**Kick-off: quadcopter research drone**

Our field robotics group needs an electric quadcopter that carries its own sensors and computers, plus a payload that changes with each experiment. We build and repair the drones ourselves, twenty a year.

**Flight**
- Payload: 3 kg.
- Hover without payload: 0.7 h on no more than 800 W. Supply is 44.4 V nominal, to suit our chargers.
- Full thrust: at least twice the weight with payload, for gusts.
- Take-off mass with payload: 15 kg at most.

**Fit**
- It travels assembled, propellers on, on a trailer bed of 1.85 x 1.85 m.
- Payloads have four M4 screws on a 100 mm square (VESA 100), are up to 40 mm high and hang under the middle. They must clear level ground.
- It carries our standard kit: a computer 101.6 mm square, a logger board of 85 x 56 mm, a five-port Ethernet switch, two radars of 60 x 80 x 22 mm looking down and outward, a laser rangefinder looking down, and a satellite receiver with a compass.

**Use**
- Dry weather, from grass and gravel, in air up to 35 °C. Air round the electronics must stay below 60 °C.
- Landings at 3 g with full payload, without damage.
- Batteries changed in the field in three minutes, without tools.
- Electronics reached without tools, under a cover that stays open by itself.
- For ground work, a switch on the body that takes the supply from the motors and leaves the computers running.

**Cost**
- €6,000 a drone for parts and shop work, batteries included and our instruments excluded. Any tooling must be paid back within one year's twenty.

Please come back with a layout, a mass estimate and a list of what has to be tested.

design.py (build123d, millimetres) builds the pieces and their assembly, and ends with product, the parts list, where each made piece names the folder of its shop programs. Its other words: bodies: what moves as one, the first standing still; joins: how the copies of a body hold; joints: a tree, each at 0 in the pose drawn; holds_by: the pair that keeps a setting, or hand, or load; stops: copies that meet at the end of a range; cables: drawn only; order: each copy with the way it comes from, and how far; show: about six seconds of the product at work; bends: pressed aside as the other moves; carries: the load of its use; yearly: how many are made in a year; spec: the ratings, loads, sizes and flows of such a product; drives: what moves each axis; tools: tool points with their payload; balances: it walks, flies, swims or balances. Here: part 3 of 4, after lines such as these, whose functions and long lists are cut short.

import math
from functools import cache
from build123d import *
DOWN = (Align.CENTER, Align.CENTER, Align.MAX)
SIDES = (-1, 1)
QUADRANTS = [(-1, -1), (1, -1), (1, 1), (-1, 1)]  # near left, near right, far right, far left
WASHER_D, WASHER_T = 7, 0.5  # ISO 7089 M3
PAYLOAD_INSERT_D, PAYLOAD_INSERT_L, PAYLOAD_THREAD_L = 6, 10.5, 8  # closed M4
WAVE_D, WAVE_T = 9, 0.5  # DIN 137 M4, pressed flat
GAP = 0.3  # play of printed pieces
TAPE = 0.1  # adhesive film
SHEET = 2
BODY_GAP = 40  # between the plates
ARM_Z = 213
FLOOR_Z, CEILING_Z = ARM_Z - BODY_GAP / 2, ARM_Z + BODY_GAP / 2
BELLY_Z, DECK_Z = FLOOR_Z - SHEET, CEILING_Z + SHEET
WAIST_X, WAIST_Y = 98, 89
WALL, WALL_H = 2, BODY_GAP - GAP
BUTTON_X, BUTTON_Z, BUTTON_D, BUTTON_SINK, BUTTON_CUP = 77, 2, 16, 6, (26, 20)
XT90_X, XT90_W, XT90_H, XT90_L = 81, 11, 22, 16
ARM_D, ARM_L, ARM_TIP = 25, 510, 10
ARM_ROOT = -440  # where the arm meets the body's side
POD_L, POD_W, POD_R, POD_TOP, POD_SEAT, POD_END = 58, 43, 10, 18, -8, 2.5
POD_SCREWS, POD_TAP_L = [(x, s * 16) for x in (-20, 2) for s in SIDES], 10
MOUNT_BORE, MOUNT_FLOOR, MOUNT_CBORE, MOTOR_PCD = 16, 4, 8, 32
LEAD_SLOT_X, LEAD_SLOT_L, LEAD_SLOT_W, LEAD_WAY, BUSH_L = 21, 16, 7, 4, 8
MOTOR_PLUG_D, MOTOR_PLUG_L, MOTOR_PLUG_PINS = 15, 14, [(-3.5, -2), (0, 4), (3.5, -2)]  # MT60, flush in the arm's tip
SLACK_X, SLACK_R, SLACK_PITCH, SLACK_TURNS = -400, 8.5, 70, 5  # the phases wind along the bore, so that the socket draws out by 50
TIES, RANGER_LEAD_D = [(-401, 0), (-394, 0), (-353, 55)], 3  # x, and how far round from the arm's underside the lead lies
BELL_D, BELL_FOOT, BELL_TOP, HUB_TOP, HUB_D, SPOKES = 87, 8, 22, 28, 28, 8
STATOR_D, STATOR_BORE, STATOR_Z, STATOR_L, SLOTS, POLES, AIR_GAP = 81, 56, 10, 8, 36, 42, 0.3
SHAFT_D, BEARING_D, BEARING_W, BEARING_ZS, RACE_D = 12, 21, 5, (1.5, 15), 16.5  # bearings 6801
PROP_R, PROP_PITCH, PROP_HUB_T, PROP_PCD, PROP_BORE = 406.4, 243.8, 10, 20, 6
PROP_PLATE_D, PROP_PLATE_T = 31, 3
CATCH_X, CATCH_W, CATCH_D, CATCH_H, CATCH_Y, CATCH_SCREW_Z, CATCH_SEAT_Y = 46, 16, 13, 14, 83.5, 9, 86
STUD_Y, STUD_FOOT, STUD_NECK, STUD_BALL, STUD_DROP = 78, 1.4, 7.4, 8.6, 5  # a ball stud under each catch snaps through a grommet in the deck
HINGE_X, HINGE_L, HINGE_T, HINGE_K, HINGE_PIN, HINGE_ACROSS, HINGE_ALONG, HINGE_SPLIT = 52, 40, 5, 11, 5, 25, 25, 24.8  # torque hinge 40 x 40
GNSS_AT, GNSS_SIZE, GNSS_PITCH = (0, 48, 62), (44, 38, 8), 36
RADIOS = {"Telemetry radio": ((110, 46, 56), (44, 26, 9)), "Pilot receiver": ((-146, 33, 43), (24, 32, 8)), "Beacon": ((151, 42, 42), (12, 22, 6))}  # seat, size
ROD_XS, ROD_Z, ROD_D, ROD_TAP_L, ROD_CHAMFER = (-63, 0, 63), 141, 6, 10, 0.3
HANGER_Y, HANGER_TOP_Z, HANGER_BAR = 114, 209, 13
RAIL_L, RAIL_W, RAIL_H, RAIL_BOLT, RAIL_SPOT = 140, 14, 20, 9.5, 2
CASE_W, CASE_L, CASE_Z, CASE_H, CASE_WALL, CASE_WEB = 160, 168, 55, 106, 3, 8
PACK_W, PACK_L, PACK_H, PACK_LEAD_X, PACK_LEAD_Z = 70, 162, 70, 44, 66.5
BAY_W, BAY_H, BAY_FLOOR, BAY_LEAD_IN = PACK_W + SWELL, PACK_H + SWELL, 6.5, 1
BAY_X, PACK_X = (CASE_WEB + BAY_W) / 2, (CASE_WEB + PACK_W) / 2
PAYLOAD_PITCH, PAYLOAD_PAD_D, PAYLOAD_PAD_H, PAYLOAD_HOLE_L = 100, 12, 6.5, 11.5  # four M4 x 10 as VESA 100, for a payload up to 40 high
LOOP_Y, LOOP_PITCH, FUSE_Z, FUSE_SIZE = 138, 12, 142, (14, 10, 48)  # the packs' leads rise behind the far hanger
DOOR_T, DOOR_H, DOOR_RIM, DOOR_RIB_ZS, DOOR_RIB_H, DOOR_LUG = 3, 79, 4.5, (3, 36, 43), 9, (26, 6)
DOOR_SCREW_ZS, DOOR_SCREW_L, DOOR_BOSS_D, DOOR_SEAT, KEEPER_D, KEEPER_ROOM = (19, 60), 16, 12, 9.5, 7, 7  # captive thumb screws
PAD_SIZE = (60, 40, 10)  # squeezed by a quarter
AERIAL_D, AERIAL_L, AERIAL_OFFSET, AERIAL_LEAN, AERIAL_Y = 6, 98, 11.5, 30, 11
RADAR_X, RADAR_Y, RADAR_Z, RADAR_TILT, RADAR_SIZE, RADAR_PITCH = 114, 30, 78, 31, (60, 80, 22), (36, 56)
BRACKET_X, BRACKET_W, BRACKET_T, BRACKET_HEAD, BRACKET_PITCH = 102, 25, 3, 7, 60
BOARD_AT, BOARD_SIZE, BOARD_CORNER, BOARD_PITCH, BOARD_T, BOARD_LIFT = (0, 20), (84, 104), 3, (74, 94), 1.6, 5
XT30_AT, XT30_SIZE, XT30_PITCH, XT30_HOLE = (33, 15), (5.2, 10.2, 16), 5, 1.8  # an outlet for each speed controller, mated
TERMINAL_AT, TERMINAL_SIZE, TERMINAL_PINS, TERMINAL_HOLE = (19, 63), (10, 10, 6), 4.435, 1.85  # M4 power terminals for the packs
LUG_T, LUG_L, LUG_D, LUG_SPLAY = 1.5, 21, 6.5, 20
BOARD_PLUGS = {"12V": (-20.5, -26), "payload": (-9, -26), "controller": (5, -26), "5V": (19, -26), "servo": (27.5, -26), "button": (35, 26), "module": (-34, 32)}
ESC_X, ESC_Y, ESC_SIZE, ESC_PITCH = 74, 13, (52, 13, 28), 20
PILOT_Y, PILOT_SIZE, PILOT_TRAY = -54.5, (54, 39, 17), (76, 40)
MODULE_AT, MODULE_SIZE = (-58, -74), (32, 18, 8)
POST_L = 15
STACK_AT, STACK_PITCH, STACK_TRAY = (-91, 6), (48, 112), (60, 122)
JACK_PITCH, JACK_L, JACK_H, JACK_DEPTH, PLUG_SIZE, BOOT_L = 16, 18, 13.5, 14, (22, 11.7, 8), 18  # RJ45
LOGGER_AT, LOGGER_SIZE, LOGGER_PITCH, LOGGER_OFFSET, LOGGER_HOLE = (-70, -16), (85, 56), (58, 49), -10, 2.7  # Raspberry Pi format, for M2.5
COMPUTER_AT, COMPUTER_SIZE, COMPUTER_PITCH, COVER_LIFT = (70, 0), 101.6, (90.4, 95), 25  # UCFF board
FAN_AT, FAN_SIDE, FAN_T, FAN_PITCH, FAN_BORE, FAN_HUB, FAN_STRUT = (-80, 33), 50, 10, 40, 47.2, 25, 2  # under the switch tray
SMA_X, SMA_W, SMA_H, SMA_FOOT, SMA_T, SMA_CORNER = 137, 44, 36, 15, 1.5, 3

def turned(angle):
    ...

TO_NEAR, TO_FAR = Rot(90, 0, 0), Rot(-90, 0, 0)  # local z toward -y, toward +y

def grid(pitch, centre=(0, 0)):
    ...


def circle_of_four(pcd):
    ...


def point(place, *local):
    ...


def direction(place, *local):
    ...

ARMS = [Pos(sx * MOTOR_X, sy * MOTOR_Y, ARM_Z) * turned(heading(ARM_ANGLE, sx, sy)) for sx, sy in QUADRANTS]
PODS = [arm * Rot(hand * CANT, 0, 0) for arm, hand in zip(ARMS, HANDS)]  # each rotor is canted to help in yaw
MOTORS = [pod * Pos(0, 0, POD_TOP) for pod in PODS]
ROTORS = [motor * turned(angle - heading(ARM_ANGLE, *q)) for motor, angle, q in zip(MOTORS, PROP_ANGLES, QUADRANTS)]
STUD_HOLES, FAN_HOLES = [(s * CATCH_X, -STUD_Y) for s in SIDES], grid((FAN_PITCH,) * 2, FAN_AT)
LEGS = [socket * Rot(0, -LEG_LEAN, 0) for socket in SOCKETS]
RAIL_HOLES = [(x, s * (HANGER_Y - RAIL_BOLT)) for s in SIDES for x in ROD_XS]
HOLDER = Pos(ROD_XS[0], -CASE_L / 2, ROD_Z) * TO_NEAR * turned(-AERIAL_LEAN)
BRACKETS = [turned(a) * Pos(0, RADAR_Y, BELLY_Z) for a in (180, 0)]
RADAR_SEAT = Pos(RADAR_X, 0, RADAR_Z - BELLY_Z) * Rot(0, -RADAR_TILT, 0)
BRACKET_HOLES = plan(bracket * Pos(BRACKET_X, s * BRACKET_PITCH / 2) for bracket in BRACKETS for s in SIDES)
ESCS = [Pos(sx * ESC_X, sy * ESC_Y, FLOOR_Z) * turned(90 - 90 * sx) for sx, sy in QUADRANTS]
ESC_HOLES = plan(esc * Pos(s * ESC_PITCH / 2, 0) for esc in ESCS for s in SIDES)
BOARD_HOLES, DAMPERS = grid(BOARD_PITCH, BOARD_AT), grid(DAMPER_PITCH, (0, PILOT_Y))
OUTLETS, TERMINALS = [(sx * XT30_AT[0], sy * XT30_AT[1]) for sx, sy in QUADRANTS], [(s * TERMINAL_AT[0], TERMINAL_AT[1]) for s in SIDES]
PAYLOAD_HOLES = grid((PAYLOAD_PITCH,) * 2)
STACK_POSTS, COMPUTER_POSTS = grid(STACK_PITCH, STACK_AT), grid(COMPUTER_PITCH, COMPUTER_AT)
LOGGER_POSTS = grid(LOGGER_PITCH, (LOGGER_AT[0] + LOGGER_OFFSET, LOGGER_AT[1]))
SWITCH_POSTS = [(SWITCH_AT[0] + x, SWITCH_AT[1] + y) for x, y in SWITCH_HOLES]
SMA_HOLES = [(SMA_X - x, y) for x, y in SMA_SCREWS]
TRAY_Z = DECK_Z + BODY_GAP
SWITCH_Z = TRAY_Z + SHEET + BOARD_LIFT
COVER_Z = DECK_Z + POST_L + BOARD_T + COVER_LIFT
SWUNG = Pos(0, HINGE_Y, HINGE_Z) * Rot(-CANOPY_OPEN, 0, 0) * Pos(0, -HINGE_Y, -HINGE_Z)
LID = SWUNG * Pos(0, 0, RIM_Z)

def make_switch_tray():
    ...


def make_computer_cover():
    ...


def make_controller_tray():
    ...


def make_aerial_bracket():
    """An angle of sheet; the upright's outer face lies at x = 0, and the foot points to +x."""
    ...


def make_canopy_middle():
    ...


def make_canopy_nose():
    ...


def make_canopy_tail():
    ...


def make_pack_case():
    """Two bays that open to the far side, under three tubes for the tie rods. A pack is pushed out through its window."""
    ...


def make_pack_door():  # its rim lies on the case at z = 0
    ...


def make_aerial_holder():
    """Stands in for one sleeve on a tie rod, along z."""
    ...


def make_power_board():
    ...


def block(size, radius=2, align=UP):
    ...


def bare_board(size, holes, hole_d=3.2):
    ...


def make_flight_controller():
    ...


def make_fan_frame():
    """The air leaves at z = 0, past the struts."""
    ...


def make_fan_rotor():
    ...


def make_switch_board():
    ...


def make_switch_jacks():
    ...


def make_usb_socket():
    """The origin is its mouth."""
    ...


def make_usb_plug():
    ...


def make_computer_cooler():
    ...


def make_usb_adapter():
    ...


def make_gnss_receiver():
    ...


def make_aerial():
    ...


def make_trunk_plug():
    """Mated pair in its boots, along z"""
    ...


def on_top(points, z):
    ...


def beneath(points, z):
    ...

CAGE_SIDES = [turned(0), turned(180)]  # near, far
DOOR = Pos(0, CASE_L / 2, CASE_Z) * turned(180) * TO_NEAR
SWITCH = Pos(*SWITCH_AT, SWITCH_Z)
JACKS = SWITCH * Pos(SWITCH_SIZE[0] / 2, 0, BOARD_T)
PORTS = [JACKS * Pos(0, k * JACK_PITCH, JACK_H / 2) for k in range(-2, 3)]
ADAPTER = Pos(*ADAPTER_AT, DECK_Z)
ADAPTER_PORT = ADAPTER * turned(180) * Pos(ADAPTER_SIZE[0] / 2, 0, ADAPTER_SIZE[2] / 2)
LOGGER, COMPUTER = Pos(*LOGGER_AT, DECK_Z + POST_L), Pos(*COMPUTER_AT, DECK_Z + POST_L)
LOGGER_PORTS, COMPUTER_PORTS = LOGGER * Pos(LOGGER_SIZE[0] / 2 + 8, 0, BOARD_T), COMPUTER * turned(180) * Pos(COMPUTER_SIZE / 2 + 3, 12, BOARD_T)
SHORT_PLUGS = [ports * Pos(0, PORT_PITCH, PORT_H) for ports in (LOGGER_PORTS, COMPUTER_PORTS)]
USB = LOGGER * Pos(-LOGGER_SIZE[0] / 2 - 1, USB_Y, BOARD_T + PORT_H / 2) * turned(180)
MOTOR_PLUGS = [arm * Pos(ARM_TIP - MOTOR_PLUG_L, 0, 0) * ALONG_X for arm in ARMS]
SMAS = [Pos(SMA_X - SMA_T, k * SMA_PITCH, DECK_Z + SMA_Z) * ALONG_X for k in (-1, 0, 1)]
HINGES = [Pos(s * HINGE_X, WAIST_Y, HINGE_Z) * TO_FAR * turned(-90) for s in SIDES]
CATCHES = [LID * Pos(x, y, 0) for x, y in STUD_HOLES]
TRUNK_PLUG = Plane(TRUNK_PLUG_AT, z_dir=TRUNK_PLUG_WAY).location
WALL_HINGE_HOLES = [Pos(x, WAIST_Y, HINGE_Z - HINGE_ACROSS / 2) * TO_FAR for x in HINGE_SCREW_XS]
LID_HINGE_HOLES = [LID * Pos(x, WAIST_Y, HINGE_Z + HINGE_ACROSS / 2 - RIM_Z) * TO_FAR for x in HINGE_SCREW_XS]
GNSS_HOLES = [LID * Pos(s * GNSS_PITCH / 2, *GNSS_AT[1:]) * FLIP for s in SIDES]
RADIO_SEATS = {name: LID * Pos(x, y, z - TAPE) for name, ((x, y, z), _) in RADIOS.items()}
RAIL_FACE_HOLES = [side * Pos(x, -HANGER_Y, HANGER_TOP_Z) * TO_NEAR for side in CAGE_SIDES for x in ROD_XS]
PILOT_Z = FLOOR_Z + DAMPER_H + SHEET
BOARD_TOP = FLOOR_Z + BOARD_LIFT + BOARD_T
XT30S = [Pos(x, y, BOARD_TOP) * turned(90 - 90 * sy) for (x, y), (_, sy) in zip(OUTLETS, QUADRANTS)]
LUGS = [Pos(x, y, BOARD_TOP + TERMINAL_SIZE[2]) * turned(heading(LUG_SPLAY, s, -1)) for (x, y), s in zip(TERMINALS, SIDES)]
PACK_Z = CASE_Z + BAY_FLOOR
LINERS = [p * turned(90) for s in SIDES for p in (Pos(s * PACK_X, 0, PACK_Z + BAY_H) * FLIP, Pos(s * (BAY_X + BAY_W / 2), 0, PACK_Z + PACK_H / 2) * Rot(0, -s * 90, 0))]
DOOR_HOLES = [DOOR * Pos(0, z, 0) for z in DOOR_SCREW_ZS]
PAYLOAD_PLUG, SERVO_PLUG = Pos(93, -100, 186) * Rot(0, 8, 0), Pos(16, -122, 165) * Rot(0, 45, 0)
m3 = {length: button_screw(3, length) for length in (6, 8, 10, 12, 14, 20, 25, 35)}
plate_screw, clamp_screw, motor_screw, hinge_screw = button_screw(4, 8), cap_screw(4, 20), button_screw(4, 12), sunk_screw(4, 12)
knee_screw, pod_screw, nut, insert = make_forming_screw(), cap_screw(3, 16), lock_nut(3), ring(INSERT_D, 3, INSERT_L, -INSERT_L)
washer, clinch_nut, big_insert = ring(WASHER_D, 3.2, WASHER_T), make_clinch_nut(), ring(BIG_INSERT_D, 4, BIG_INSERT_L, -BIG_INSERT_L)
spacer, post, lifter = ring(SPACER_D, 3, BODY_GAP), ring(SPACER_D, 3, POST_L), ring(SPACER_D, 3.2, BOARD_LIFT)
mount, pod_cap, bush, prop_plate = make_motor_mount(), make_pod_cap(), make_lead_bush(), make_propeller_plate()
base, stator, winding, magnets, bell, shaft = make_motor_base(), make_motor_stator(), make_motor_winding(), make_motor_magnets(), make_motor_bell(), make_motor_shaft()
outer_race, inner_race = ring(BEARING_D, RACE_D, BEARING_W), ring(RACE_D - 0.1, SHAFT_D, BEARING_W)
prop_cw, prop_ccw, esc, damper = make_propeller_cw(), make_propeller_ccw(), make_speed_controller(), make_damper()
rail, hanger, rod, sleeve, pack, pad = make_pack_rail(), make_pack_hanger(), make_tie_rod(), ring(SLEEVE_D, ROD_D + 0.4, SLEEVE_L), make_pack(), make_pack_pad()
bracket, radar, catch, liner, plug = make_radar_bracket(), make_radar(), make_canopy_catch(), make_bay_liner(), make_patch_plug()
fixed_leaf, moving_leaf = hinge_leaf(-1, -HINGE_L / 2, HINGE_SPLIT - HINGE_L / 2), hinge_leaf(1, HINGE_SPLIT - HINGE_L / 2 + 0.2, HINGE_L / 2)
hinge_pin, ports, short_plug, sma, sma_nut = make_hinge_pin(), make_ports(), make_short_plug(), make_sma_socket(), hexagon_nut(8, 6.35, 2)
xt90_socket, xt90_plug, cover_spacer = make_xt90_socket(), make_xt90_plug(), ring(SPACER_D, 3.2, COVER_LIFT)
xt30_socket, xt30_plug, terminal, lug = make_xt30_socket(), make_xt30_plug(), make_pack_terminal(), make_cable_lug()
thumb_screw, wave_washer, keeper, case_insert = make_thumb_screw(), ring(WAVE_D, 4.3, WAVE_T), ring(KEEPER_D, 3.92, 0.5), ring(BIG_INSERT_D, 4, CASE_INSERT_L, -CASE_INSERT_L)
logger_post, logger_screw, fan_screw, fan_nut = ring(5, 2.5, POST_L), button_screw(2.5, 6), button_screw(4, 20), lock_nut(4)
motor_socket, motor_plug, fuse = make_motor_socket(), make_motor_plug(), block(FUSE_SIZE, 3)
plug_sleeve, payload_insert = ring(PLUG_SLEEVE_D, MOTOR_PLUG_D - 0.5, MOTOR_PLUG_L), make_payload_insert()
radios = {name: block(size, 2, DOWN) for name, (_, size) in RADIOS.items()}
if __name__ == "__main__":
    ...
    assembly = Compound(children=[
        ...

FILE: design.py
        *[pod * p * washer for pod in PODS for p in beneath(POD_SCREWS, POD_SEAT)],  # Pod washer
        *[pod * p * pod_screw for pod in PODS for p in beneath(POD_SCREWS, POD_SEAT - WASHER_T)],  # Pod screw with thread lock
        *[pod * p * motor_screw for pod in PODS for p in beneath(circle_of_four(MOTOR_PCD), POD_TOP - MOUNT_FLOOR)],  # Motor screw with thread lock
        *[p * Pos(LEAD_SLOT_X, 0, 0) * bush for p in MOTORS],  # Lead grommet
        *[p * motor_socket for p in MOTOR_PLUGS],  # Motor socket
        *[p * motor_plug for p in MOTOR_PLUGS],  # Motor plug
        *[p * plug_sleeve for p in MOTOR_PLUGS],  # Plug sleeve
        *[p * base for p in MOTORS],  # Motor base
        *[p * Pos(0, 0, STATOR_Z) * stator for p in MOTORS],  # Motor stator
        *[p * Pos(0, 0, STATOR_Z) * winding for p in MOTORS],  # Motor winding
        *[p * Pos(0, 0, z) * outer_race for p in MOTORS for z in BEARING_ZS],  # Motor bearing outer ring
        *[p * Pos(0, 0, z) * inner_race for p in ROTORS for z in BEARING_ZS],  # Motor bearing inner ring
        *[p * shaft for p in ROTORS],  # Motor shaft
        *[p * bell for p in ROTORS],  # Motor bell
        *[p * Pos(0, 0, BELL_FOOT) * magnets for p in ROTORS],  # Motor magnet ring
        *[ROTORS[k] * Pos(0, 0, HUB_TOP) * prop_cw for k in (0, 2)],  # Propeller CW
        *[ROTORS[k] * Pos(0, 0, HUB_TOP) * prop_ccw for k in (1, 3)],  # Propeller CCW
        *[p * Pos(0, 0, HUB_TOP + PROP_HUB_T) * prop_plate for p in ROTORS],  # Propeller plate
        *[rotor * p * m3[20] for rotor in ROTORS for p in on_top(circle_of_four(PROP_PCD), HUB_TOP + PROP_HUB_T + PROP_PLATE_T)],  # Propeller screw with thread lock

        Pos(*BOARD_AT, FLOOR_Z + BOARD_LIFT) * make_power_board(),  # Power board-1
        *[p * terminal for p in on_top(TERMINALS, BOARD_TOP)],  # Pack terminal
        *[p * lug for p in LUGS],  # Cable lug
        *[p * Pos(0, 0, LUG_T) * wave_washer for p in LUGS],  # Lug washer
        *[p * Pos(0, 0, LUG_T + WAVE_T) * plate_screw for p in LUGS],  # Lug screw
        *[p * xt30_socket for p in XT30S],  # Controller socket
        *[p * xt30_plug for p in XT30S],  # Controller plug
        Pos(*MODULE_AT, FLOOR_Z + TAPE) * block(MODULE_SIZE),  # Power module-1
        *[p * lifter for p in on_top(BOARD_HOLES, FLOOR_Z) + on_top(SWITCH_POSTS, TRAY_Z + SHEET)],  # Board spacer
        *[p * m3[14] for p in on_top(BOARD_HOLES, BOARD_TOP) + on_top(SWITCH_POSTS, SWITCH_Z + BOARD_T)],  # Board screw
        *[p * nut for p in beneath(BOARD_HOLES, BELLY_Z) + beneath(SWITCH_POSTS, TRAY_Z)],  # Board nut
        *[p * esc for p in ESCS],  # Speed controller
        *[p * m3[6] for p in beneath(ESC_HOLES, BELLY_Z)],  # Speed controller screw
        *[p * damper for p in on_top(DAMPERS, FLOOR_Z)],  # Damper
        Pos(0, PILOT_Y, PILOT_Z - SHEET) * make_controller_tray(),  # Controller tray-1
        Pos(0, PILOT_Y, PILOT_Z) * make_flight_controller(),  # Flight controller-1

        *[p * bracket for p in BRACKETS],  # Radar bracket
        *[p * RADAR_SEAT * radar for p in BRACKETS],  # Radar
        *[b * RADAR_SEAT * p * m3[8] for b in BRACKETS for p in on_top(grid(RADAR_PITCH), BRACKET_T)],  # Radar screw
        *[p * insert for p in on_top(BRACKET_HOLES, BELLY_Z)],  # Bracket insert
        *[p * m3[6] for p in on_top(BRACKET_HOLES, FLOOR_Z)],  # Bracket screw

        *[side * Pos(0, -HANGER_Y, FLOOR_Z) * rail for side in CAGE_SIDES],  # Pack rail
        *[p * insert for p in RAIL_FACE_HOLES],  # Rail insert
        *[p * m3[25] for p in on_top(RAIL_HOLES, FLOOR_Z + RAIL_H - RAIL_SPOT)],  # Rail bolt
        *[p * nut for p in beneath(RAIL_HOLES, BELLY_Z)],  # Rail nut
        *[side * Pos(0, -HANGER_Y, ROD_Z) * TO_NEAR * hanger for side in CAGE_SIDES],  # Pack hanger
        *[p * Pos(0, 0, SHEET) * m3[8] for p in RAIL_FACE_HOLES],  # Hanger screw
        *[Pos(x, 0, ROD_Z) * TO_NEAR * rod for x in ROD_XS],  # Tie rod
        *[side * Pos(x, -HANGER_Y - SHEET, ROD_Z) * TO_NEAR * m3[8] for side in CAGE_SIDES for x in ROD_XS],  # Tie rod screw
        *[side * Pos(x, -CASE_L / 2, ROD_Z) * TO_NEAR * sleeve for side, xs in zip(CAGE_SIDES, (ROD_XS[1:], ROD_XS)) for x in xs],  # Rod sleeve
        HOLDER * make_aerial_holder(),  # Aerial holder-1
        HOLDER * Pos(-AERIAL_OFFSET, 6, AERIAL_Y) * TO_NEAR * make_aerial(),  # Aerial-1
        Pos(0, 0, CASE_Z) * make_pack_case(),  # Pack case-1
        *[p * liner for p in LINERS],  # Bay liner
        *[p * case_insert for p in DOOR_HOLES],  # Case insert
        *[p * payload_insert for p in beneath(PAYLOAD_HOLES, CASE_Z - PAYLOAD_PAD_H)],  # Payload insert
        *[Pos(s * PACK_X, (PACK_L - CASE_L) / 2 + CASE_WALL, PACK_Z) * pack for s in SIDES],  # Battery pack
        DOOR * make_pack_door(),  # Pack door-1
        *[DOOR * Pos(s * PACK_X, BAY_FLOOR + PACK_H / 2, DOOR_RIM - PAD_SIZE[2]) * pad for s in SIDES],  # Pack pad
        *[p * Pos(0, 0, DOOR_SEAT) * wave_washer for p in DOOR_HOLES],  # Door washer
        *[p * Pos(0, 0, DOOR_SEAT + WAVE_T) * thumb_screw for p in DOOR_HOLES],  # Door thumb screw
        *[p * Pos(0, 0, GAP) * keeper for p in DOOR_HOLES],  # Door screw keeper
        PAYLOAD_PLUG * block((16, 8, 24), 2, DOWN),  # Payload plug-1
        SERVO_PLUG * block((7, 5, 9), 1, DOWN),  # Servo plug-1

        *[p * spacer for p in on_top(STACK_POSTS, DECK_Z)],  # Tray post
        *[p * post for p in on_top(COMPUTER_POSTS, DECK_Z)],  # Board post
        *[p * m3[8] for p in beneath(STACK_POSTS + COMPUTER_POSTS, CEILING_Z)],  # Post screw
        Pos(*FAN_AT, DECK_Z) * make_fan_frame(),  # Fan frame-1
        Pos(*FAN_AT, DECK_Z) * make_fan_rotor(),  # Fan rotor-1
        *[p * fan_screw for p in on_top(FAN_HOLES, DECK_Z + FAN_T)],  # Fan screw
        *[p * fan_nut for p in beneath(FAN_HOLES, CEILING_Z)],  # Fan nut
        *[p * logger_post for p in on_top(LOGGER_POSTS, DECK_Z)],  # Logger post

        LOGGER * bare_board(LOGGER_SIZE, grid(LOGGER_PITCH, (LOGGER_OFFSET, 0)), LOGGER_HOLE),  # Logger board-1
        LOGGER_PORTS * ports,  # Logger ports-1
        *[p * logger_screw for p in beneath(LOGGER_POSTS, CEILING_Z) + on_top(LOGGER_POSTS, DECK_Z + POST_L + BOARD_T)],  # Logger screw
        USB * make_usb_socket(),  # Logger socket-1
        USB * make_usb_plug(),  # USB plug-1
        Pos(*STACK_AT, TRAY_Z) * make_switch_tray(),  # Switch tray-1
        *[p * m3[8] for p in on_top(STACK_POSTS, TRAY_Z + SHEET)],  # Tray screw
        SWITCH * make_switch_board(),  # Ethernet switch board-1
        JACKS * make_switch_jacks(),  # Ethernet switch jacks-1
        SWITCH * Pos(-18, -6, BOARD_T) * block((14, 14, 1.6), 0.5),  # Ethernet switch chip-1
        SWITCH * Pos(-26, 18, BOARD_T) * block((8, 16, 9), 0.5),  # Ethernet switch terminal-1
        *[PORTS[k] * plug for k in (0, 3)],  # Yellow patch plug
        *[p * plug for p in (PORTS[1], PORTS[2], PORTS[4], ADAPTER_PORT)],  # Grey patch plug
        *[p * short_plug for p in SHORT_PLUGS],  # Short patch plug
        ADAPTER * make_usb_adapter(),  # Network adapter-1
        COMPUTER * bare_board((COMPUTER_SIZE,) * 2, grid(COMPUTER_PITCH)),  # Computer board-1
        COMPUTER * Pos(0, 0, BOARD_T) * make_computer_cooler(),  # Computer cooler-1
        COMPUTER_PORTS * ports,  # Computer ports-1
        COMPUTER * Pos(4, -34, 0) * block((68, 30, 7), 1, DOWN),  # Computer memory-1
        *[p * cover_spacer for p in on_top(COMPUTER_POSTS, COVER_Z - COVER_LIFT)],  # Cover spacer
        Pos(*COMPUTER_AT, COVER_Z) * make_computer_cover(),  # Computer cover-1
        *[p * m3[35] for p in on_top(COMPUTER_POSTS, COVER_Z + SHEET)],  # Cover screw
        Pos(SMA_X, 0, DECK_Z) * turned(180) * make_aerial_bracket(),  # Aerial bracket-1
        *[p * m3[8] for p in on_top(SMA_HOLES, DECK_Z + SMA_T)],  # Aerial bracket screw
        *[p * nut for p in beneath(SMA_HOLES, CEILING_Z)],  # Aerial bracket nut
        *[p * sma for p in SMAS],  # Aerial socket
        *[p * Pos(0, 0, SMA_T) * sma_nut for p in SMAS],  # Aerial socket nut

        LID * make_canopy_middle(),  # Canopy middle-1
        LID * make_canopy_nose(),  # Canopy nose-1
        LID * make_canopy_tail(),  # Canopy tail-1
        *[p * fixed_leaf for p in HINGES],  # Hinge fixed leaf
        *[p * hinge_pin for p in HINGES],  # Hinge pin
        *[SWUNG * p * moving_leaf for p in HINGES],  # Hinge moving leaf
        *[p * Pos(0, 0, HINGE_T + 0.18) * hinge_screw for p in WALL_HINGE_HOLES + LID_HINGE_HOLES],  # Hinge screw
        *[p * big_insert for p in WALL_HINGE_HOLES + LID_HINGE_HOLES],  # Hinge insert
        *[p * insert for p in GNSS_HOLES],  # Canopy insert
        *[p * catch for p in CATCHES],  # Canopy catch
        *[p * Pos(0, STUD_Y - CATCH_Y, CATCH_SCREW_Z) * TO_NEAR * insert for p in CATCHES],  # Catch insert
        *[p * Pos(0, STUD_Y - CATCH_SEAT_Y, CATCH_SCREW_Z) * TO_NEAR * m3[8] for p in CATCHES],  # Catch screw
        LID * Pos(*GNSS_AT) * make_gnss_receiver(),  # GNSS receiver-1
        *[p * Pos(0, 0, GNSS_SIZE[2]) * m3[12] for p in GNSS_HOLES],  # GNSS screw
        RADIO_SEATS["Telemetry radio"] * radios["Telemetry radio"],  # Telemetry radio-1
        RADIO_SEATS["Pilot receiver"] * radios["Pilot receiver"],  # Pilot receiver-1
        RADIO_SEATS["Beacon"] * radios["Beacon"],  # Beacon-1
        TRUNK_PLUG * make_trunk_plug(),  # Canopy lead plug-1
    ])


# ---------------------------------------------------------------- product

def copies(name, last, first=1):
    return [f"{name}-{k}" for k in range(first, last + 1)]


def share(name, each, k):
    """The k-th batch, counted from 0, of a piece that comes in batches of each."""
    return copies(name, each * (k + 1), each * k + 1)


def made(folder, material, finish, **more):
    return {"folder": folder, "material": material, "finish": finish, **more}


def bought(name, finish, grams, material="plastic", **more):
    return {"bought": name, "material": material, "finish": finish, "grams": grams, **more}


def standard(name, finish="stainless steel"):
    return {"bought": name, "finish": finish}


def tapped(d, points, start, end, male=False, pitch=None):
    return [{"male": male, "d": d, "pitch": pitch or {2.5: 0.45, 3: 0.5, 4: 0.7}[d], "from": [x, y, start], "to": [x, y, end]} for x, y in points]


def put(names, way=(0, 0, 1), travel=60, place=Pos()):
    return {"put": [names] if isinstance(names, str) else names, "from": direction(place, *way), "travel": travel}


def group(name, *steps):
    return {"group": name, "steps": list(steps)}


def first(*names):
    return {"put": list(names)}


def lead(d, finish, *corners, lid=0):
    """A cable along straight runs between corners, with a bend at each; the first lid corners ride on the canopy."""
    points = [Vector(c) for c in corners]
    runs = [(b - a) for a, b in zip(points, points[1:])]
    through = [(0, points[0], runs[0])]
    for k, (a, b) in enumerate(zip(runs, runs[1:])):
        room = min(a.length / (2.05 if k else 1.05), b.length / (2.05 if k < len(runs) - 2 else 1.05))
        cut = min(5 * d * math.tan(math.radians(a.get_angle(b)) / 2), room)
        through += [(k + 1, points[k + 1] - a.normalized() * cut, a), (k + 1, points[k + 1] + b.normalized() * cut, b)]
    through.append((len(runs), points[-1], runs[-1]))
    return {"d": d, "finish": finish, "through": [["canopy" if k < lid else "frame", list(p), list(way.normalized())] for k, p, way in through]}


CARBON, YELLOW, GREEN, BLACK, RED = "#26272b plastic", "#dfe04a plastic", "#2f4a26 plastic", "#1b1b1e plastic", "#b01812 plastic"
ANODISED, DARK_STEEL, GREY, PCB = "black anodised", "blackened steel", "#8a8d90 plastic", "#1f5a44 plastic"
MOTOR = "brushless outrunner motor 8108, 80 KV, 44.4 V, 900 W, sensorless, with two 6801 bearings"
HINGE = "torque hinge 40 x 40, left, 0.8 N m, for M4"
BUTTON_NAME = "panel push button 16 mm, latching, flush, 3 A"
SWITCH_NAME = "Ethernet switch, 5 ports, two with passive PoE, bare board, 12 V 3 W"
COMPUTER_NAME = "UCFF computer module with blower, 12 V 30 W"
LOGGER_NAME = "single-board computer 85 x 56, 5 V 5 W"
FAN_NAME = "axial fan 50 x 50 x 10, 12 V, 18 m3/h"
SMA_NAME = "SMA bulkhead socket with pigtail"
INSERT = standard("INSERT M3x4", "brass")
LOCK_NUT = standard("ISO10511 M3")
CENTRE = [(0, 0)]
LONG_SPACER = bought("aluminium round spacer M3 x 40, threaded, outside 6", "aluminium", 2.4, "aluminium", threads=tapped(3, CENTRE, 0, BODY_GAP))

PIECES = {
    "Bottom plate": made("bottom_plate", "aluminium 6061-T6", ANODISED),
    "Deck": made("deck", "aluminium 6061-T6", ANODISED),
    "Pack hanger": made("pack_hanger", "aluminium 6061-T6", ANODISED),
    "Switch tray": made("switch_tray", "phenolic laminate", CARBON),
    "Computer cover": made("computer_cover", "phenolic laminate", CARBON),
    "Controller tray": made("controller_tray", "phenolic laminate", CARBON),
    "Arm saddle": made("arm_saddle", "aluminium 6061-T6", ANODISED),
    "Arm cap": made("arm_cap", "aluminium 6061-T6", ANODISED),
    "Tail motor mount": made("motor_mount", "aluminium 6061-T6", ANODISED),
    "Nose motor mount": made("motor_mount", "aluminium 6061-T6", "#b01812 anodised"),
    "Propeller plate": made("propeller_plate", "aluminium 6061-T6", ANODISED),
    "Tie rod": made("tie_rod", "aluminium 6061-T6", ANODISED),
    "Aerial bracket": made("aerial_bracket", "aluminium 5052-H32", "aluminium"),
    "Near wall": made("near_wall", "PETG", YELLOW),
    "Far wall": made("far_wall", "PETG", YELLOW),
    # PA12 comes out of the powder white and is dyed to its colour
    "Corner shell A": made("corner_shell_a", "PA12", YELLOW),
    "Corner shell B": made("corner_shell_b", "PA12", YELLOW),
    **{f"Canopy {section}": made(f"canopy_{section}", "PA12", YELLOW) for section in ("middle", "nose", "tail")},
    "Pack case": made("pack_case", "PA12", GREEN),
    "Pack door": made("pack_door", "PA12", GREEN),
    "End cap": made("end_cap", "PA12", CARBON),
    "Canopy catch": made("canopy_catch", "PA12", BLACK),
    **{f"Brace clamp {half} {hand}": made(f"brace_clamp_{half}_{hand.lower()}", "PA12", BLACK) for half in ("top", "bottom") for hand in "AB"},
    "Tail pod cap": made("pod_cap", "PA12", BLACK),
    "Nose pod cap": made("pod_cap", "PA12", RED),
    "Leg socket": made("leg_socket", "PA12", BLACK),
    "Pack rail": made("pack_rail", "PA12", BLACK),
    "Radar bracket": made("radar_bracket", "PA12", BLACK),
    "Arm collar": made("arm_collar", "PA12", BLACK),
    "Aerial holder": made("aerial_holder", "PA12", BLACK),
    "Pack pad": made("pack_pad", "foam", "black foam"),
    "Bay liner": made("bay_liner", "foam", "black foam"),
    "Power board": made("power_board", "FR4", "green"),

    # Roll-wrapped carbon tube is stock that comes cut to length; its supplier notches and drills the arms.
    **{f"Arm {hand}": bought(f"carbon fibre tube 25 x 21 x 510, plies mostly lengthwise, 120 GPa, notched and drilled for a {hand} rotor", CARBON, 114, "carbon fibre") for hand in ("CW", "CCW")},
    "Brace": bought("carbon fibre tube 20 x 18 x 576", CARBON, 53, "carbon fibre"),
    "Leg": bought("carbon fibre tube 16 x 13 x 194", CARBON, 20, "carbon fibre"),
    "Foot": bought("rubber ferrule for 16 mm tube", "black rubber", 10, "rubber EPDM"),
    "Propeller CW": bought("carbon propeller 32 x 9.6 inch, clockwise", "#43464c plastic", 115, "carbon fibre"),
    "Propeller CCW": bought("carbon propeller 32 x 9.6 inch, anticlockwise", "#43464c plastic", 115, "carbon fibre"),
    "Motor base": bought(MOTOR, ANODISED, 36, "aluminium", threads=tapped(4, circle_of_four(MOTOR_PCD), 0, 9)),
    "Motor stator": bought(MOTOR, "dark grey paint", 72, "electrical steel"),
    "Motor winding": bought(MOTOR, "#73281a paint", 55, "copper"),
    "Motor bearing outer ring": bought(MOTOR, "steel", 4, "bearing steel"),
    "Motor bearing inner ring": bought(MOTOR, "steel", 2.5, "bearing steel"),
    "Motor shaft": bought(MOTOR, DARK_STEEL, 15, "steel"),
    "Motor bell": bought(MOTOR, ANODISED, 20, "aluminium", threads=tapped(3, circle_of_four(PROP_PCD), HUB_TOP, BEARING_ZS[1] + BEARING_W + 0.6)),
    "Motor magnet ring": bought(MOTOR, "black paint", 48, "steel"),
    "Speed controller": bought("brushless speed controller 40 A, 60 V, field-oriented with current limits, opto-isolated input", ANODISED, 42, "aluminium", threads=tapped(3, [(s * ESC_PITCH / 2, 0) for s in SIDES], 0, 6)),
    "Flight controller": bought("flight controller with gyros, compass, barometer and two supply inputs, 5 V 2 W", GREY, 40),
    "Power module": bought("autopilot power module, 60 V in, 5 V 3 A out", BLACK, 12),
    "Damper": bought("hollow silicone damping ball 11 x 8 for 5 mm holes, 0.15 N/mm", "black rubber", 0.5, "silicone"),
    "Battery pack": bought("lithium battery pack 6S 22.2 V 16 Ah with protection board and thermistor", "#121214 plastic", 1700),
    "Pack socket": bought("XT90 socket, 90 A", "#d9a520 plastic", 8),
    "Pack plug": bought("XT90 plug, anti-spark, 90 A", "#d9a520 plastic", 8),
    "Pack fuse": bought("inline fuse 80 A 58 V, MIDI, on ring lugs in a sleeve", BLACK, 14),
    "Pack terminal": bought("board power terminal M4, 8 pins, 85 A", "tin", 4.5, "brass", threads=tapped(4, CENTRE, TERMINAL_SIZE[2], 0)),
    "Cable lug": bought("copper tube lug 6 mm2, M4, crimped on its lead", "tin", 3, "copper"),
    "Controller socket": bought("XT30 board socket, upright, 30 A", "#d9a520 plastic", 1),
    "Controller plug": bought("XT30 plug on its leads, 30 A", "#d9a520 plastic", 1),
    "Canopy lead plug": bought("inline plug and socket, 12 poles, keyed, on their leads", BLACK, 3),
    "Motor socket": bought("MT60 socket, 3 poles, 60 A", "#d9a520 plastic", 4),
    "Motor plug": bought("MT60 plug, 3 poles, 60 A", "#d9a520 plastic", 4),
    "Plug sleeve": bought("foam tube 22.5 x 14.5 x 14", "black foam", 0.3, "foam"),
    "Payload plug": bought("XT60 socket on its lead, 44.4 V", "#b9781e plastic", 4),
    "Servo plug": bought("JST plug, 3 poles, on its lead", "white plastic", 1),
    "Stop button": bought(BUTTON_NAME, DARK_STEEL, 13.7, "stainless steel 304", threads=tapped(BUTTON_D, CENTRE, 0, -15, male=True, pitch=1)),
    "Stop button cap": bought(BUTTON_NAME, "#1558b0 plastic", 1),
    "Stop button nut": bought(BUTTON_NAME, "nickel", 2.4, "nickel brass", threads=tapped(BUTTON_D, CENTRE, -WALL, -WALL - 3, pitch=1)),
    "Radar": bought("ground radar module, Ethernet powered, 12 V 3 W", "#6f7173 plastic", 110, threads=tapped(3, grid(RADAR_PITCH), 0, -7)),
    "Rangefinder": bought("laser rangefinder module, 5 V 0.5 W", BLACK, 5),
    "Aerial": bought("whip aerial 6 x 98 with pigtail", "#b4bcc4 plastic", 6),
    "Logger board": bought(LOGGER_NAME, PCB, 26),
    "Logger ports": bought(LOGGER_NAME, "steel", 18, "steel"),
    "Logger socket": bought(LOGGER_NAME, "steel", 2, "steel"),
    "Fan frame": bought(FAN_NAME, "black plastic", 13.9, "pbt, glass-filled"),
    "Fan rotor": bought(FAN_NAME, "dark grey plastic", 9.6, "pbt, glass-filled, on a steel ring magnet"),
    "USB plug": bought("USB plug on its lead", "#2c5fae plastic", 5),
    "Ethernet switch board": bought(SWITCH_NAME, PCB, 26),
    "Ethernet switch jacks": bought(SWITCH_NAME, "nickel", 22, "steel"),
    "Ethernet switch chip": bought(SWITCH_NAME, BLACK, 1),
    "Ethernet switch terminal": bought(SWITCH_NAME, "#a9bfe0 plastic", 2),
    "Yellow patch plug": bought("RJ45 plug with boot", "#e8b80e plastic", 3),
    "Grey patch plug": bought("RJ45 plug with boot, grey", "#c4c6c4 plastic", 3),
    "Short patch plug": bought("RJ45 plug", "#c4c6c4 plastic", 1.5),
    "Network adapter": bought("USB Ethernet adapter, 5 V 1 W", BLACK, 24),
    "Computer board": bought(COMPUTER_NAME, "#15201c plastic", 95),
    "Computer cooler": bought(COMPUTER_NAME, BLACK, 95),
    "Computer ports": bought(COMPUTER_NAME, DARK_STEEL, 18, "steel"),
    "Computer memory": bought(COMPUTER_NAME, "#6e1428 plastic", 18),
    "Aerial socket": bought(SMA_NAME, "nickel", 3, "brass", threads=tapped(6.35, CENTRE, 0, 11, male=True, pitch=0.706)),
    "Aerial socket nut": bought("SMA panel nut", "nickel", 0.5, "brass", threads=tapped(6.35, CENTRE, 0, 2, pitch=0.706)),
    "GNSS receiver": bought("GNSS receiver with patch aerial and compass, 5 V 0.5 W", BLACK, 32),
    "Telemetry radio": bought("telemetry radio 868 MHz, 5 V 1 W", BLACK, 16),
    "Pilot receiver": bought("radio control receiver 2.4 GHz, 5 V 0.5 W", BLACK, 10),
    "Beacon": bought("remote identification beacon, 5 V 0.2 W", BLACK, 3),
    "Hinge fixed leaf": bought(HINGE, "black powder coated", 32.5, "zinc die-cast"),
    "Hinge moving leaf": bought(HINGE, "black powder coated", 26.6, "zinc die-cast"),
    "Hinge pin": bought(HINGE, "stainless steel", 6, "stainless steel 303"),
    "Frame spacer": LONG_SPACER,
    "Tray post": LONG_SPACER,
    "Board post": bought("aluminium round spacer M3 x 15, threaded, outside 6", "aluminium", 0.9, "aluminium", threads=tapped(3, CENTRE, 0, POST_L)),
    "Logger post": bought("aluminium round spacer M2.5 x 15, threaded, outside 5", "aluminium", 0.6, "aluminium", threads=tapped(2.5, CENTRE, 0, POST_L)),
    "Board spacer": bought("aluminium round spacer M3 x 5, plain, outside 6", "aluminium", 0.3, "aluminium"),
    "Cover spacer": bought("aluminium round spacer M3 x 25, plain, outside 6", "aluminium", 1.4, "aluminium"),
    "Rod sleeve": bought("aluminium round spacer M6 x 30, plain, outside 12", ANODISED, 6.5, "aluminium"),
    "Deck grommet": bought("rubber grommet for a 30 mm hole, 30 x 24, 2 mm panel", "black rubber", 4.2, "rubber", flexible=True),
    "Belly grommet": bought("rubber grommet for a 25 mm hole, 25 x 19, 2 mm panel", "black rubber", 3, "rubber", flexible=True),
    "Catch grommet": bought("rubber grommet for a 12 mm hole, 12 x 8, 2 mm panel", "black rubber", 1, "rubber", flexible=True),
    "Lead grommet": bought("oval rubber grommet sleeve 16 x 7 x 8, slit", "black rubber", 0.4, "rubber EPDM"),
    "Cable tie": bought("cable tie 3.6 x 140, nylon, 180 N", "black plastic", 0.7, "pa66", flexible=True),
    "Door thumb screw": bought("knurled thumb screw M4 x 16, with collar, head 16 x 9.5", "stainless steel", 9, "stainless steel 303", threads=tapped(4, CENTRE, 0, -DOOR_SCREW_L, male=True)),
    "Door screw keeper": bought("nylon retaining washer for M4, 7 x 0.5", "white plastic", 0.02, "pa66"),
    "Root pin": standard("ISO2338 4x10"),
    "Pod pin": standard("ISO2338 4x8"),
    "Fan screw": standard("ISO7380 M4x20"),
    "Fan nut": standard("ISO10511 M4"),
    "Logger screw": standard("ISO7380 M2.5x6"),
    "Lug screw": standard("ISO7380 M4x8"),
    "Case insert": standard("INSERT M4x6", "brass"),
    "Payload insert": bought("closed heat-set insert M4, 6 x 10.5, with 8 of thread", "brass", 1.6, "brass", threads=tapped(4, CENTRE, 0, -PAYLOAD_THREAD_L)),
    "Leg nut": standard("CLINCH M3", "zinc steel"),
    "Leg screw": standard("ISO7380 M3x12", DARK_STEEL),
    "Hinge insert": standard("INSERT M4x8", "brass"),
    "Saddle screw": standard("ISO7380 M4x8", DARK_STEEL),
    "Crown screw": standard("ISO7380 M4x8", DARK_STEEL),
    "Arm clamp screw": standard("ISO4762 M4x20"),
    "Motor screw with thread lock": standard("ISO7380 M4x12"),
    "Hinge screw": standard("ISO10642 M4x12"),
    "Brace screw": standard("TAPPING 2.9x22"),
    "Pod screw with thread lock": standard("ISO4762 M3x16"),
    "Collar screw": standard("ISO7380 M3x10", DARK_STEEL),
    "Board screw": standard("ISO7380 M3x14"),
    "GNSS screw": standard("ISO7380 M3x12", DARK_STEEL),
    "Propeller screw with thread lock": standard("ISO7380 M3x20"),
    "Rail bolt": standard("ISO7380 M3x25"),
    "Cover screw": standard("ISO7380 M3x35"),
    "Wall screw": standard("ISO7380 M3x6", DARK_STEEL),
    **{f"{name} screw": standard("ISO7380 M3x6") for name in ("Rangefinder", "Speed controller", "Bracket")},
    **{f"{name} screw": standard("ISO7380 M3x8", DARK_STEEL) for name in ("Belly", "Deck")},
    **{f"{name} screw": standard("ISO7380 M3x8") for name in ("Radar", "Hanger", "Tie rod", "Post", "Tray", "Aerial bracket", "Catch")},
    **{f"{name} nut": LOCK_NUT for name in ("Board", "Rail", "Aerial bracket")},
    **{f"{name} washer": standard("ISO7089 M3") for name in ("Leg", "Pod")},
    **{f"{name} washer": standard("DIN137 M4") for name in ("Door", "Lug")},
    **{f"{name} insert": INSERT for name in ("Wall", "Collar", "Bracket", "Rail", "Canopy", "Catch")},
}

FOUR = range(4)
POD_NAMES = [("Tail", 1), ("Nose", 1), ("Nose", 2), ("Tail", 2)]
MOUNTS, POD_CAPS = ([f"{end} {half}-{n}" for end, n in POD_NAMES] for half in ("motor mount", "pod cap"))
TUBES, PROPELLERS = ([f"{name} {hand}-{n}" for n in (1, 2) for hand in ("CW", "CCW")] for name in ("Arm", "Propeller"))
KNEE_TOPS, KNEE_BOTTOMS = ([f"Brace clamp {half} {'AB'[k % 2]}-{k // 2 + 1}" for k in FOUR] for half in ("top", "bottom"))
STATORS = [[f"Motor {part}-{k + 1}" for part in ("base", "stator", "winding")] + share("Motor bearing outer ring", 2, k) for k in FOUR]
BELLS = [[f"Motor {part}-{k + 1}" for part in ("bell", "shaft", "magnet ring")] + share("Motor bearing inner ring", 2, k) for k in FOUR]
CANOPY_ENDS = ["Canopy tail-1", "Canopy nose-1"]
RADIO_COPIES = [f"{name}-1" for name in RADIOS]
PATCH_PLUGS = copies("Yellow patch plug", 2) + copies("Grey patch plug", 3)
BELOW, NEAR, FAR, AHEAD, ASTERN = (0, 0, -1), (0, -1, 0), (0, 1, 0), (1, 0, 0), (-1, 0, 0)

JOINS = [
    *[[f"Arm {half}-{2 * k + n}", TUBES[k], "clamp"] for k in FOUR for n in (1, 2) for half in ("saddle", "cap")],
    *[[half[k], TUBES[k], "clamp"] for k in FOUR for half in (MOUNTS, POD_CAPS, KNEE_TOPS, KNEE_BOTTOMS)],
    *[[half[k], f"Brace-{k // 2 + 1}", "clamp"] for k in FOUR for half in (KNEE_TOPS, KNEE_BOTTOMS)],
    *[[f"Root pin-{k + 1}", f"Arm saddle-{2 * k + 2}", "press"] for k in FOUR],
    *[[f"Pod pin-{k + 1}", MOUNTS[k], "press"] for k in FOUR],
    ["Arm collar-1", TUBES[1], "clamp"],
    *[[name, TUBES[1], "tie"] for name in copies("Cable tie", 3)],  # drawn tight on their ratchets, over the rangefinder's lead
    *[[f"Lead grommet-{k + 1}", MOUNTS[k], "press"] for k in FOUR],
    *[[f"Foot-{k + 1}", f"Leg-{k + 1}", "press"] for k in FOUR],
    *[[f"Plug sleeve-{k + 1}", name, "press"] for k in FOUR for name in (f"Motor plug-{k + 1}", TUBES[k])],
    *[[f"Door screw keeper-{n}", f"Door thumb screw-{n}", "press"] for n in (1, 2)],
    *[[name, "Bottom plate-1", "press"] for name in copies("Leg nut", 16)],

    # Knurled inserts, melted in with a hot tip
    *[[name, "Near wall-1", "press"] for name in copies("Wall insert", 2)],
    *[[name, "Far wall-1", "press"] for name in copies("Wall insert", 4, 3) + copies("Hinge insert", 4)],
    *[[name, f"Radar bracket-{k + 1}", "press"] for k in (0, 1) for name in share("Bracket insert", 2, k)],
    *[[name, f"Pack rail-{k + 1}", "press"] for k in (0, 1) for name in share("Rail insert", 3, k)],
    *[[name, "Arm collar-1", "press"] for name in copies("Collar insert", 3)],
    *[[name, "Pack case-1", "press"] for name in copies("Case insert", 2) + copies("Payload insert", 4)],
    *[[name, "Canopy middle-1", "press"] for name in copies("Canopy insert", 2) + copies("Hinge insert", 8, 5)],
    *[[f"Catch insert-{n}", f"Canopy catch-{n}", "press"] for n in (1, 2)],

    # Epoxy
    *[[f"Leg-{k + 1}", f"Leg socket-{k + 1}", "glue"] for k in FOUR],
    *[[name, "Canopy middle-1", "glue"] for name in CANOPY_ENDS],
    *[[name, "Far wall-1", "glue"] for name in copies("Pack socket", 2)],
    ["Aerial-1", "Aerial holder-1", "glue"],

    # Double-sided tape
    *[[name, "Pack door-1", "glue"] for name in copies("Pack pad", 2)],
    *[[name, "Pack case-1", "glue"] for name in copies("Bay liner", 4)],
    ["Power module-1", "Bottom plate-1", "glue"],
    *[[f"{name}-1", CANOPY_ENDS[seat[0] > 0], "glue"] for name, (seat, _) in RADIOS.items()],
    ["Network adapter-1", "Deck-1", "glue"],
    ["Flight controller-1", "Controller tray-1", "glue"],

    # Plugs pull out by hand; their sprung contacts hold them, and an RJ45 plug its latch
    *[[f"Pack plug-{n}", f"Pack socket-{n}", "press"] for n in (1, 2)],
    *[[f"Motor plug-{k + 1}", f"Motor socket-{k + 1}", "press"] for k in FOUR],
    *[[f"Controller plug-{k + 1}", f"Controller socket-{k + 1}", "press"] for k in FOUR],
    *[[name, "Ethernet switch jacks-1", "press"] for name in PATCH_PLUGS],
    ["Grey patch plug-4", "Network adapter-1", "press"],
    ["Short patch plug-1", "Logger ports-1", "press"],
    ["Short patch plug-2", "Computer ports-1", "press"],
    ["USB plug-1", "Logger socket-1", "press"],

    # With the power board's other parts
    *[[name, "Power board-1", "solder"] for name in copies("Pack terminal", 2) + copies("Controller socket", 4)],

    # As the boards are sold
    *[[f"Ethernet switch {part}-1", "Ethernet switch board-1", "solder"] for part in ("jacks", "chip", "terminal")],
    *[[f"Logger {part}-1", "Logger board-1", "solder"] for part in ("ports", "socket")],
    ["Computer ports-1", "Computer board-1", "solder"],
]

# Each lead is laid and plugged in before the step that covers it; plugs, lugs and fuses come on their leads
ORDER = [
    first("Bottom plate-1"),
    put(copies("Leg nut", 16), travel=20), put(copies("Belly grommet", 3)),
    put(copies("Arm saddle", 8)), put(copies("Saddle screw", 16), BELOW), put(copies("Root pin", 4), travel=30),
    put(copies("Frame spacer", 16)), put(copies("Belly screw", 16), BELOW),
    put(copies("Speed controller", 4)), put(copies("Speed controller screw", 8), BELOW),
    group("power board", first("Power board-1"), put(copies("Pack terminal", 2) + copies("Controller socket", 4), travel=20)),
    put(copies("Board spacer", 4)), put("@power board"), put(copies("Board screw", 4)), put(copies("Board nut", 4), BELOW),
    put(copies("Controller plug", 4)), put("Power module-1"),
    put(copies("Damper", 4)), put("Controller tray-1"), put("Flight controller-1"),
    *[step for k in (0, 1) for step in (
        group(f"rail {k + 1}", first(f"Pack rail-{k + 1}"), put(share("Rail insert", 3, k), NEAR, 20, CAGE_SIDES[k])), put(f"@rail {k + 1}"))],
    put(copies("Rail bolt", 6)), put(copies("Rail nut", 6), BELOW),
    *[step for k in FOUR for step in (
        group(f"leg {k + 1}", first(f"Leg socket-{k + 1}"), put(f"Leg-{k + 1}", BELOW, 60, LEGS[k]), put(f"Foot-{k + 1}", BELOW, 50, LEGS[k])),
        put(f"@leg {k + 1}", BELOW))],
    put(copies("Leg washer", 16), BELOW, 20), put(copies("Leg screw", 16), BELOW, 20),
    *[step for k in (0, 1) for step in (
        group(f"radar {k + 1}", first(f"Radar bracket-{k + 1}"), put(share("Bracket insert", 2, k), travel=20),
              put(f"Radar-{k + 1}", BELOW, 30, BRACKETS[k] * RADAR_SEAT), put(share("Radar screw", 4, k), travel=20, place=BRACKETS[k] * RADAR_SEAT)),
        put(f"@radar {k + 1}", BELOW, 140))],
    put(copies("Bracket screw", 4)),
    group("near wall", first("Near wall-1"), put(copies("Wall insert", 2), travel=20),
          put(["Stop button-1", "Stop button cap-1"], NEAR, 50), put("Stop button nut-1", FAR, 40)),
    group("far wall", first("Far wall-1"), put(copies("Wall insert", 4, 3), travel=20), put(copies("Hinge insert", 4) + copies("Pack socket", 2), FAR, 25)),
    put("@near wall"), put("@far wall"), put(copies("Corner shell A", 2)), put(copies("Corner shell B", 2)), put(copies("End cap", 2)),
    put(copies("Cable lug", 2)), put(copies("Lug washer", 2)), put(copies("Lug screw", 2)),
    *[put(TUBES[k], AHEAD, 120, ARMS[k]) for k in FOUR],
    put(copies("Arm cap", 8)), put(copies("Arm clamp screw", 16)),
    group("switch", first("Switch tray-1"), put(copies("Board spacer", 8, 5)),
          put([f"Ethernet switch {part}-1" for part in ("board", "jacks", "chip", "terminal")]), put(copies("Board screw", 8, 5)), put(copies("Board nut", 8, 5), BELOW), put(PATCH_PLUGS, AHEAD, 30)),
    group("adapter", first("Network adapter-1"), put("Grey patch plug-4", ASTERN, 30)),
    group("deck", first("Deck-1"), put(["Deck grommet-1", *copies("Catch grommet", 2)]),
          put(["Fan frame-1", "Fan rotor-1"]), put(copies("Fan screw", 4)), put(copies("Fan nut", 4), BELOW),
          put(copies("Tray post", 4) + copies("Board post", 4) + copies("Logger post", 4)), put(copies("Post screw", 8) + copies("Logger screw", 4), BELOW),
          put("Aerial bracket-1"), put(copies("Aerial bracket screw", 2)), put(copies("Aerial bracket nut", 2), BELOW),
          put(copies("Aerial socket", 3), ASTERN, 14), put(copies("Aerial socket nut", 3), AHEAD, 20), put("@adapter", NEAR),
          put(["Logger board-1", "Logger ports-1", "Logger socket-1"]), put(copies("Logger screw", 8, 5)), put("USB plug-1", ASTERN, 30), put("Short patch plug-1", AHEAD, 20),
          put([f"Computer {part}-1" for part in ("board", "cooler", "ports", "memory")]), put(copies("Cover spacer", 4)), put("Computer cover-1"), put(copies("Cover screw", 4)),
          put("Short patch plug-2", ASTERN, 16),
          put("@switch"), put(copies("Tray screw", 4))),
    put("@deck"), put(copies("Crown screw", 16) + copies("Deck screw", 16) + copies("Wall screw", 4)),
    group("collar", first("Arm collar-1"), put(copies("Collar insert", 3), BELOW, 20), put("Rangefinder-1", BELOW), put(copies("Rangefinder screw", 2), BELOW)),
    put("@collar", AHEAD, 380, ARMS[1]), put("Collar screw-1"),
    {"put": copies("Cable tie", 3), "in_place": "tied"},
    *[step for k in FOUR for step in (
        group(f"drive {k + 1}", first(MOUNTS[k]), put([f"Pod pin-{k + 1}", f"Lead grommet-{k + 1}"], travel=20, place=PODS[k]), put(STATORS[k] + BELLS[k], travel=20, place=PODS[k]),
              put(share("Motor screw with thread lock", 4, k), BELOW, 20, PODS[k])),
        group(f"motor leads {k + 1}", first(f"Motor socket-{k + 1}"), put(f"Motor plug-{k + 1}", AHEAD, 20, ARMS[k]), put(f"Plug sleeve-{k + 1}", AHEAD, 40, ARMS[k])),
        put(f"@motor leads {k + 1}", AHEAD, 80, ARMS[k]),
        put(f"@drive {k + 1}", place=PODS[k]), put(POD_CAPS[k], BELOW, place=PODS[k]),
        put(share("Pod washer", 4, k), BELOW, place=PODS[k]), put(share("Pod screw with thread lock", 4, k), BELOW, place=PODS[k]))],
    put(KNEE_BOTTOMS, BELOW), put(copies("Brace", 2)), put(KNEE_TOPS), put(copies("Brace screw", 20)),
    group("aerial", first("Aerial holder-1"), put("Aerial-1", NEAR, 30, HOLDER)),
    group("pack case", first("Pack case-1"), put(copies("Case insert", 2), FAR, 20), put(copies("Payload insert", 4), BELOW, 20),
          put(copies("Bay liner", 4), FAR, 150), put(copies("Tie rod", 3), FAR, 240),
          put(copies("Rod sleeve", 2), NEAR), put("@aerial", NEAR), put(copies("Rod sleeve", 5, 3), FAR)),
    put("@pack case", BELOW, 140), put("Pack hanger-1", NEAR, 30), put("Pack hanger-2", FAR, 30),
    *[put(share("Hanger screw", 3, k) + share("Tie rod screw", 3, k), NEAR, 20, CAGE_SIDES[k]) for k in (0, 1)],
    put(["Payload plug-1", "Servo plug-1"], NEAR, 30),
    *[group(f"catch {n}", first(f"Canopy catch-{n}"), put(f"Catch insert-{n}", NEAR, 20, LID)) for n in (1, 2)],
    group("canopy", first("Canopy middle-1"), put(copies("Hinge insert", 8, 5), FAR, 20, LID), put(copies("Canopy insert", 2), BELOW, 80, LID),
          put(CANOPY_ENDS[0], ASTERN), put(CANOPY_ENDS[1], AHEAD),
          put(["@catch 1"], BELOW, 30, LID), put(["@catch 2"], BELOW, 30, LID), put(copies("Catch screw", 2), NEAR, 20, LID),
          put(["GNSS receiver-1", *RADIO_COPIES], BELOW, 80, LID), put(copies("GNSS screw", 2), BELOW, 80, LID),
          *[put([f"Hinge {part}-{n}" for part in ("fixed leaf", "moving leaf", "pin")], FAR, 30, LID) for n in (1, 2)], put(copies("Hinge screw", 8, 5), FAR, 20, LID)),
    put("@canopy", (0, 1, 0.2), 120), put(copies("Hinge screw", 4), FAR, 120), put("Canopy lead plug-1", (0, -1, 1), 80),
    put(copies("Battery pack", 2), FAR, 220),
    group("door", first("Pack door-1"), put(copies("Pack pad", 2), NEAR, 20), put(copies("Door washer", 2), FAR, 20),
          put(copies("Door thumb screw", 2), FAR, 30), put(copies("Door screw keeper", 2), NEAR, 20)),
    put("@door", FAR), put(copies("Pack plug", 2) + copies("Pack fuse", 2), FAR, 30),
    *[step for k in FOUR for step in (
        put(PROPELLERS[k], place=PODS[k]), put(f"Propeller plate-{k + 1}", place=PODS[k]), put(share("Propeller screw with thread lock", 4, k), place=PODS[k]))],
]

# Supply rails and what hangs on them:
# - 44.4 V (50.4 V full), 36 A lasting and 85 A peak, from the two packs in series: each through its own protection board,
#   an 80 A fuse in its red lead and an XT90 plug, then 10 AWG to lugs on the power board's terminals.
# - Motor rail, the same behind the board's four MOSFETs: a 30 A fuse, an XT30 plug and 16 AWG to each 40 A speed controller, and from
#   it three 16 AWG phases through the arm to the motor's plug. The motors have no brake and no encoder.
# - The controllers are set to 22 A in the phases and 20 A from the rail. At 0.119 N m an amp that is 2.6 N m, which the propeller takes
#   at 2800 rpm and 41 V; with no limit at all a motor would draw 25 A, or 31 A from full packs.
# - The stop button latches: in, it ramps the motor rail up in 70 ms; pressed again, or unplugged, it cuts it in 0.05 ms. The MOSFETs'
#   gates are fed from the packs and hang on no converter. In flight the pilot's receiver stops the motors.
#   A spare output of the flight controller also holds the gates off while it is high, by one more core in its lead to the board; a loose
#   core can't stop a flight, but it would leave the rail on, so a trial start has to prove each cut before a hand goes in.
#   The output changes only on the pilot's command, and the receiver is set to send nothing when it loses the signal.
# - 5 V, 3 A, from the power module, behind a 2 A fuse of its own: flight controller and, through it, rangefinder and receivers in the canopy (1 A).
# - Payload plug: the packs' voltage, 3 A, behind a 4 A fuse of its own.
# - 12 V, 4 A, from the board's first converter: computer and its blower, Ethernet switch, fan, radars over their network leads (3.4 A).
# - 5 V, 3 A, from its second: logger (1 A), payload's servo plug behind a 3 A fuse, and the flight controller's second input, which
#   stands by. The two converters share a 4 A fuse at their inlet.
# - Signals: the flight controller reads volts and amps from the board, drives each speed controller by a twin lead, and talks to the logger by USB.
#   Its fifth pulse output drives the payload's servo by one core, which joins the board's 5 V and ground in the lead to the servo plug.
# Pack, motor and button leads are single cores. The others are drawn as one round cable for all their cores, which end in small
# crimp housings; leads that start at the same plug are spliced just behind it
RED_WIRE, BLACK_WIRE, GREY_WIRE, YELLOW_WIRE, BLUE_WIRE = "#c8283c plastic", "black rubber", "#c4c6c4 plastic", "#e8b80e plastic", "#2c5fae plastic"
PILOT_TOP = PILOT_Z + PILOT_SIZE[2] - 3  # floor of the flight controller's sockets
SERVO_OUTPUT = (17.5, PILOT_Y + 9)  # its fifth pulse output, beside those of the speed controllers
PLUG_TOP = BOARD_TOP + 1
HEADER_Z = DECK_Z + POST_L + BOARD_T  # face of the logger and the computer
ESC_IN, ESC_OUT = ESC_X - ESC_SIZE[0] / 2, ESC_X + ESC_SIZE[0] / 2
BOOT = JACKS.position.X + PLUG_SIZE[0] - JACK_DEPTH + BOOT_L
PORT_YS, PORT_Z = [p.position.Y for p in PORTS], PORTS[0].position.Z
ADAPTER_BOOT = point(ADAPTER_PORT, PLUG_SIZE[0] - JACK_DEPTH + BOOT_L, 0, 0)
LOGGER_TAIL, COMPUTER_TAIL = (point(p, PLUG_SIZE[0] - JACK_DEPTH, 0, 0) for p in SHORT_PLUGS)
PACK_END, PACK_LEAD = PACK_L - CASE_L / 2 + CASE_WALL, CASE_Z + PACK_LEAD_Z + 3
SOCKET_BACK, PLUG_BACK, POLES_Z = WAIST_Y - XT90_L, WAIST_Y + 16, (ARM_Z + 4, ARM_Z - 6)


def phase_leads(k):
    """From the speed controller through the arm to the socket, and from the plug up into the winding."""
    (sx, sy), arm, leads = QUADRANTS[k], ARMS[k], []
    for n, level, pin in zip((-1, 0, 1), (0, 4, -4), MOTOR_PLUG_PINS):
        slack = [point(arm * Rot(90 * quarter - 120 * n, 0, 0), SLACK_X + SLACK_PITCH * quarter / 4, 0, SLACK_R) for quarter in range(4 * SLACK_TURNS + 1)]
        leads += [lead(3, BLACK_WIRE, (sx * ESC_OUT, sy * ESC_Y, ARM_Z + level - 2), (sx * 114, sy * ESC_Y, ARM_Z + level - 2), point(arm, ARM_TIP - ARM_L - 10, 0, level),
                       point(arm, ARM_ROOT, 0, level), *slack, point(arm, -30, *pin), point(arm, ARM_TIP - 2 * MOTOR_PLUG_L, *pin)),
                  lead(3, BLACK_WIRE, point(arm, ARM_TIP, *pin), point(PODS[k], LEAD_SLOT_X, 4 * n, pin[1] - 1),
                       point(MOTORS[k], LEAD_SLOT_X, 4 * n, 5), point(MOTORS[k], LEAD_SLOT_X + 2, 4 * n, STATOR_Z + 2))]
    return leads

def controller_leads(k):
    """The supply arches from the controller's top into its plug; the signal passes under it."""
    (sx, sy), (plug_x, plug_y), arch = QUADRANTS[k], XT30_AT, CEILING_Z - 2.5
    power = [lead(3, colour, *[(sx * x, sy * (y + s * XT30_PITCH / 2), z) for x, y, z in (
        (ESC_IN + 4, ESC_Y, FLOOR_Z + ESC_SIZE[2]), (ESC_IN + 4, ESC_Y, arch), (plug_x, plug_y, arch), (plug_x, plug_y, BOARD_TOP + XT30_SIZE[2]))])
        for s, colour in zip(SIDES, (RED_WIRE, BLACK_WIRE))]
    lane, x, y = sx * (41.5 - sy * 1.5), sx * (14 + sy * 2), PILOT_Y + 8 - sy
    return power + [lead(1.4, "white plastic", (sx * ESC_IN, sy * ESC_Y, ARM_Z), (lane, sy * ESC_Y, ARM_Z), (lane, -28, ARM_Z), (lane, y, 225 - sy), (x, y, 225 - sy), (x, y, PILOT_TOP))]


def pack_leads(s):
    """Out through the door and up to the plug; the red one runs through the fuse."""
    leads = []
    for n, z in zip((1, -1), POLES_Z):
        x, y = s * XT90_X, LOOP_Y + n * LOOP_PITCH / 2
        low = [(s * (PACK_LEAD_X - 4 * n), PACK_END, PACK_LEAD), (s * (PACK_LEAD_X - 4 * n), 104, PACK_LEAD), (x, y, PACK_LEAD - 1)]
        high = [(x, y, z), (x, PLUG_BACK, z)]
        leads += [lead(5, BLACK_WIRE, *low, *high)] if n != s else [lead(5, RED_WIRE, *low, (x, y, FUSE_Z)), lead(5, RED_WIRE, (x, y, FUSE_Z + FUSE_SIZE[2]), *high)]
    return leads


def from_board(plug, d, finish, *corners):
    x, y = BOARD_PLUGS[plug]
    return lead(d, finish, (x, y, PLUG_TOP), (x, y, corners[0][2]), *corners)


def in_canopy(name, *corners):
    (x, _, z), (length, _, high) = RADIOS[name]
    return lead(1.4, BLACK_WIRE, *[point(LID, *p) for p in ((x - math.copysign(length / 2, x), corners[0][1], z - high / 2), *corners)], lid=9)


def on_arm(x, angle, lift=0):
    """Where the rangefinder's lead lies on its arm, at an angle from the underside."""
    return point(ARMS[1] * Rot(-angle, 0, 0), x, 0, -(ARM_D + RANGER_LEAD_D) / 2 - lift)


CABLES = [
    *[cable for k in FOUR for cable in phase_leads(k) + controller_leads(k)],
    *[cable for s in SIDES for cable in pack_leads(s)],
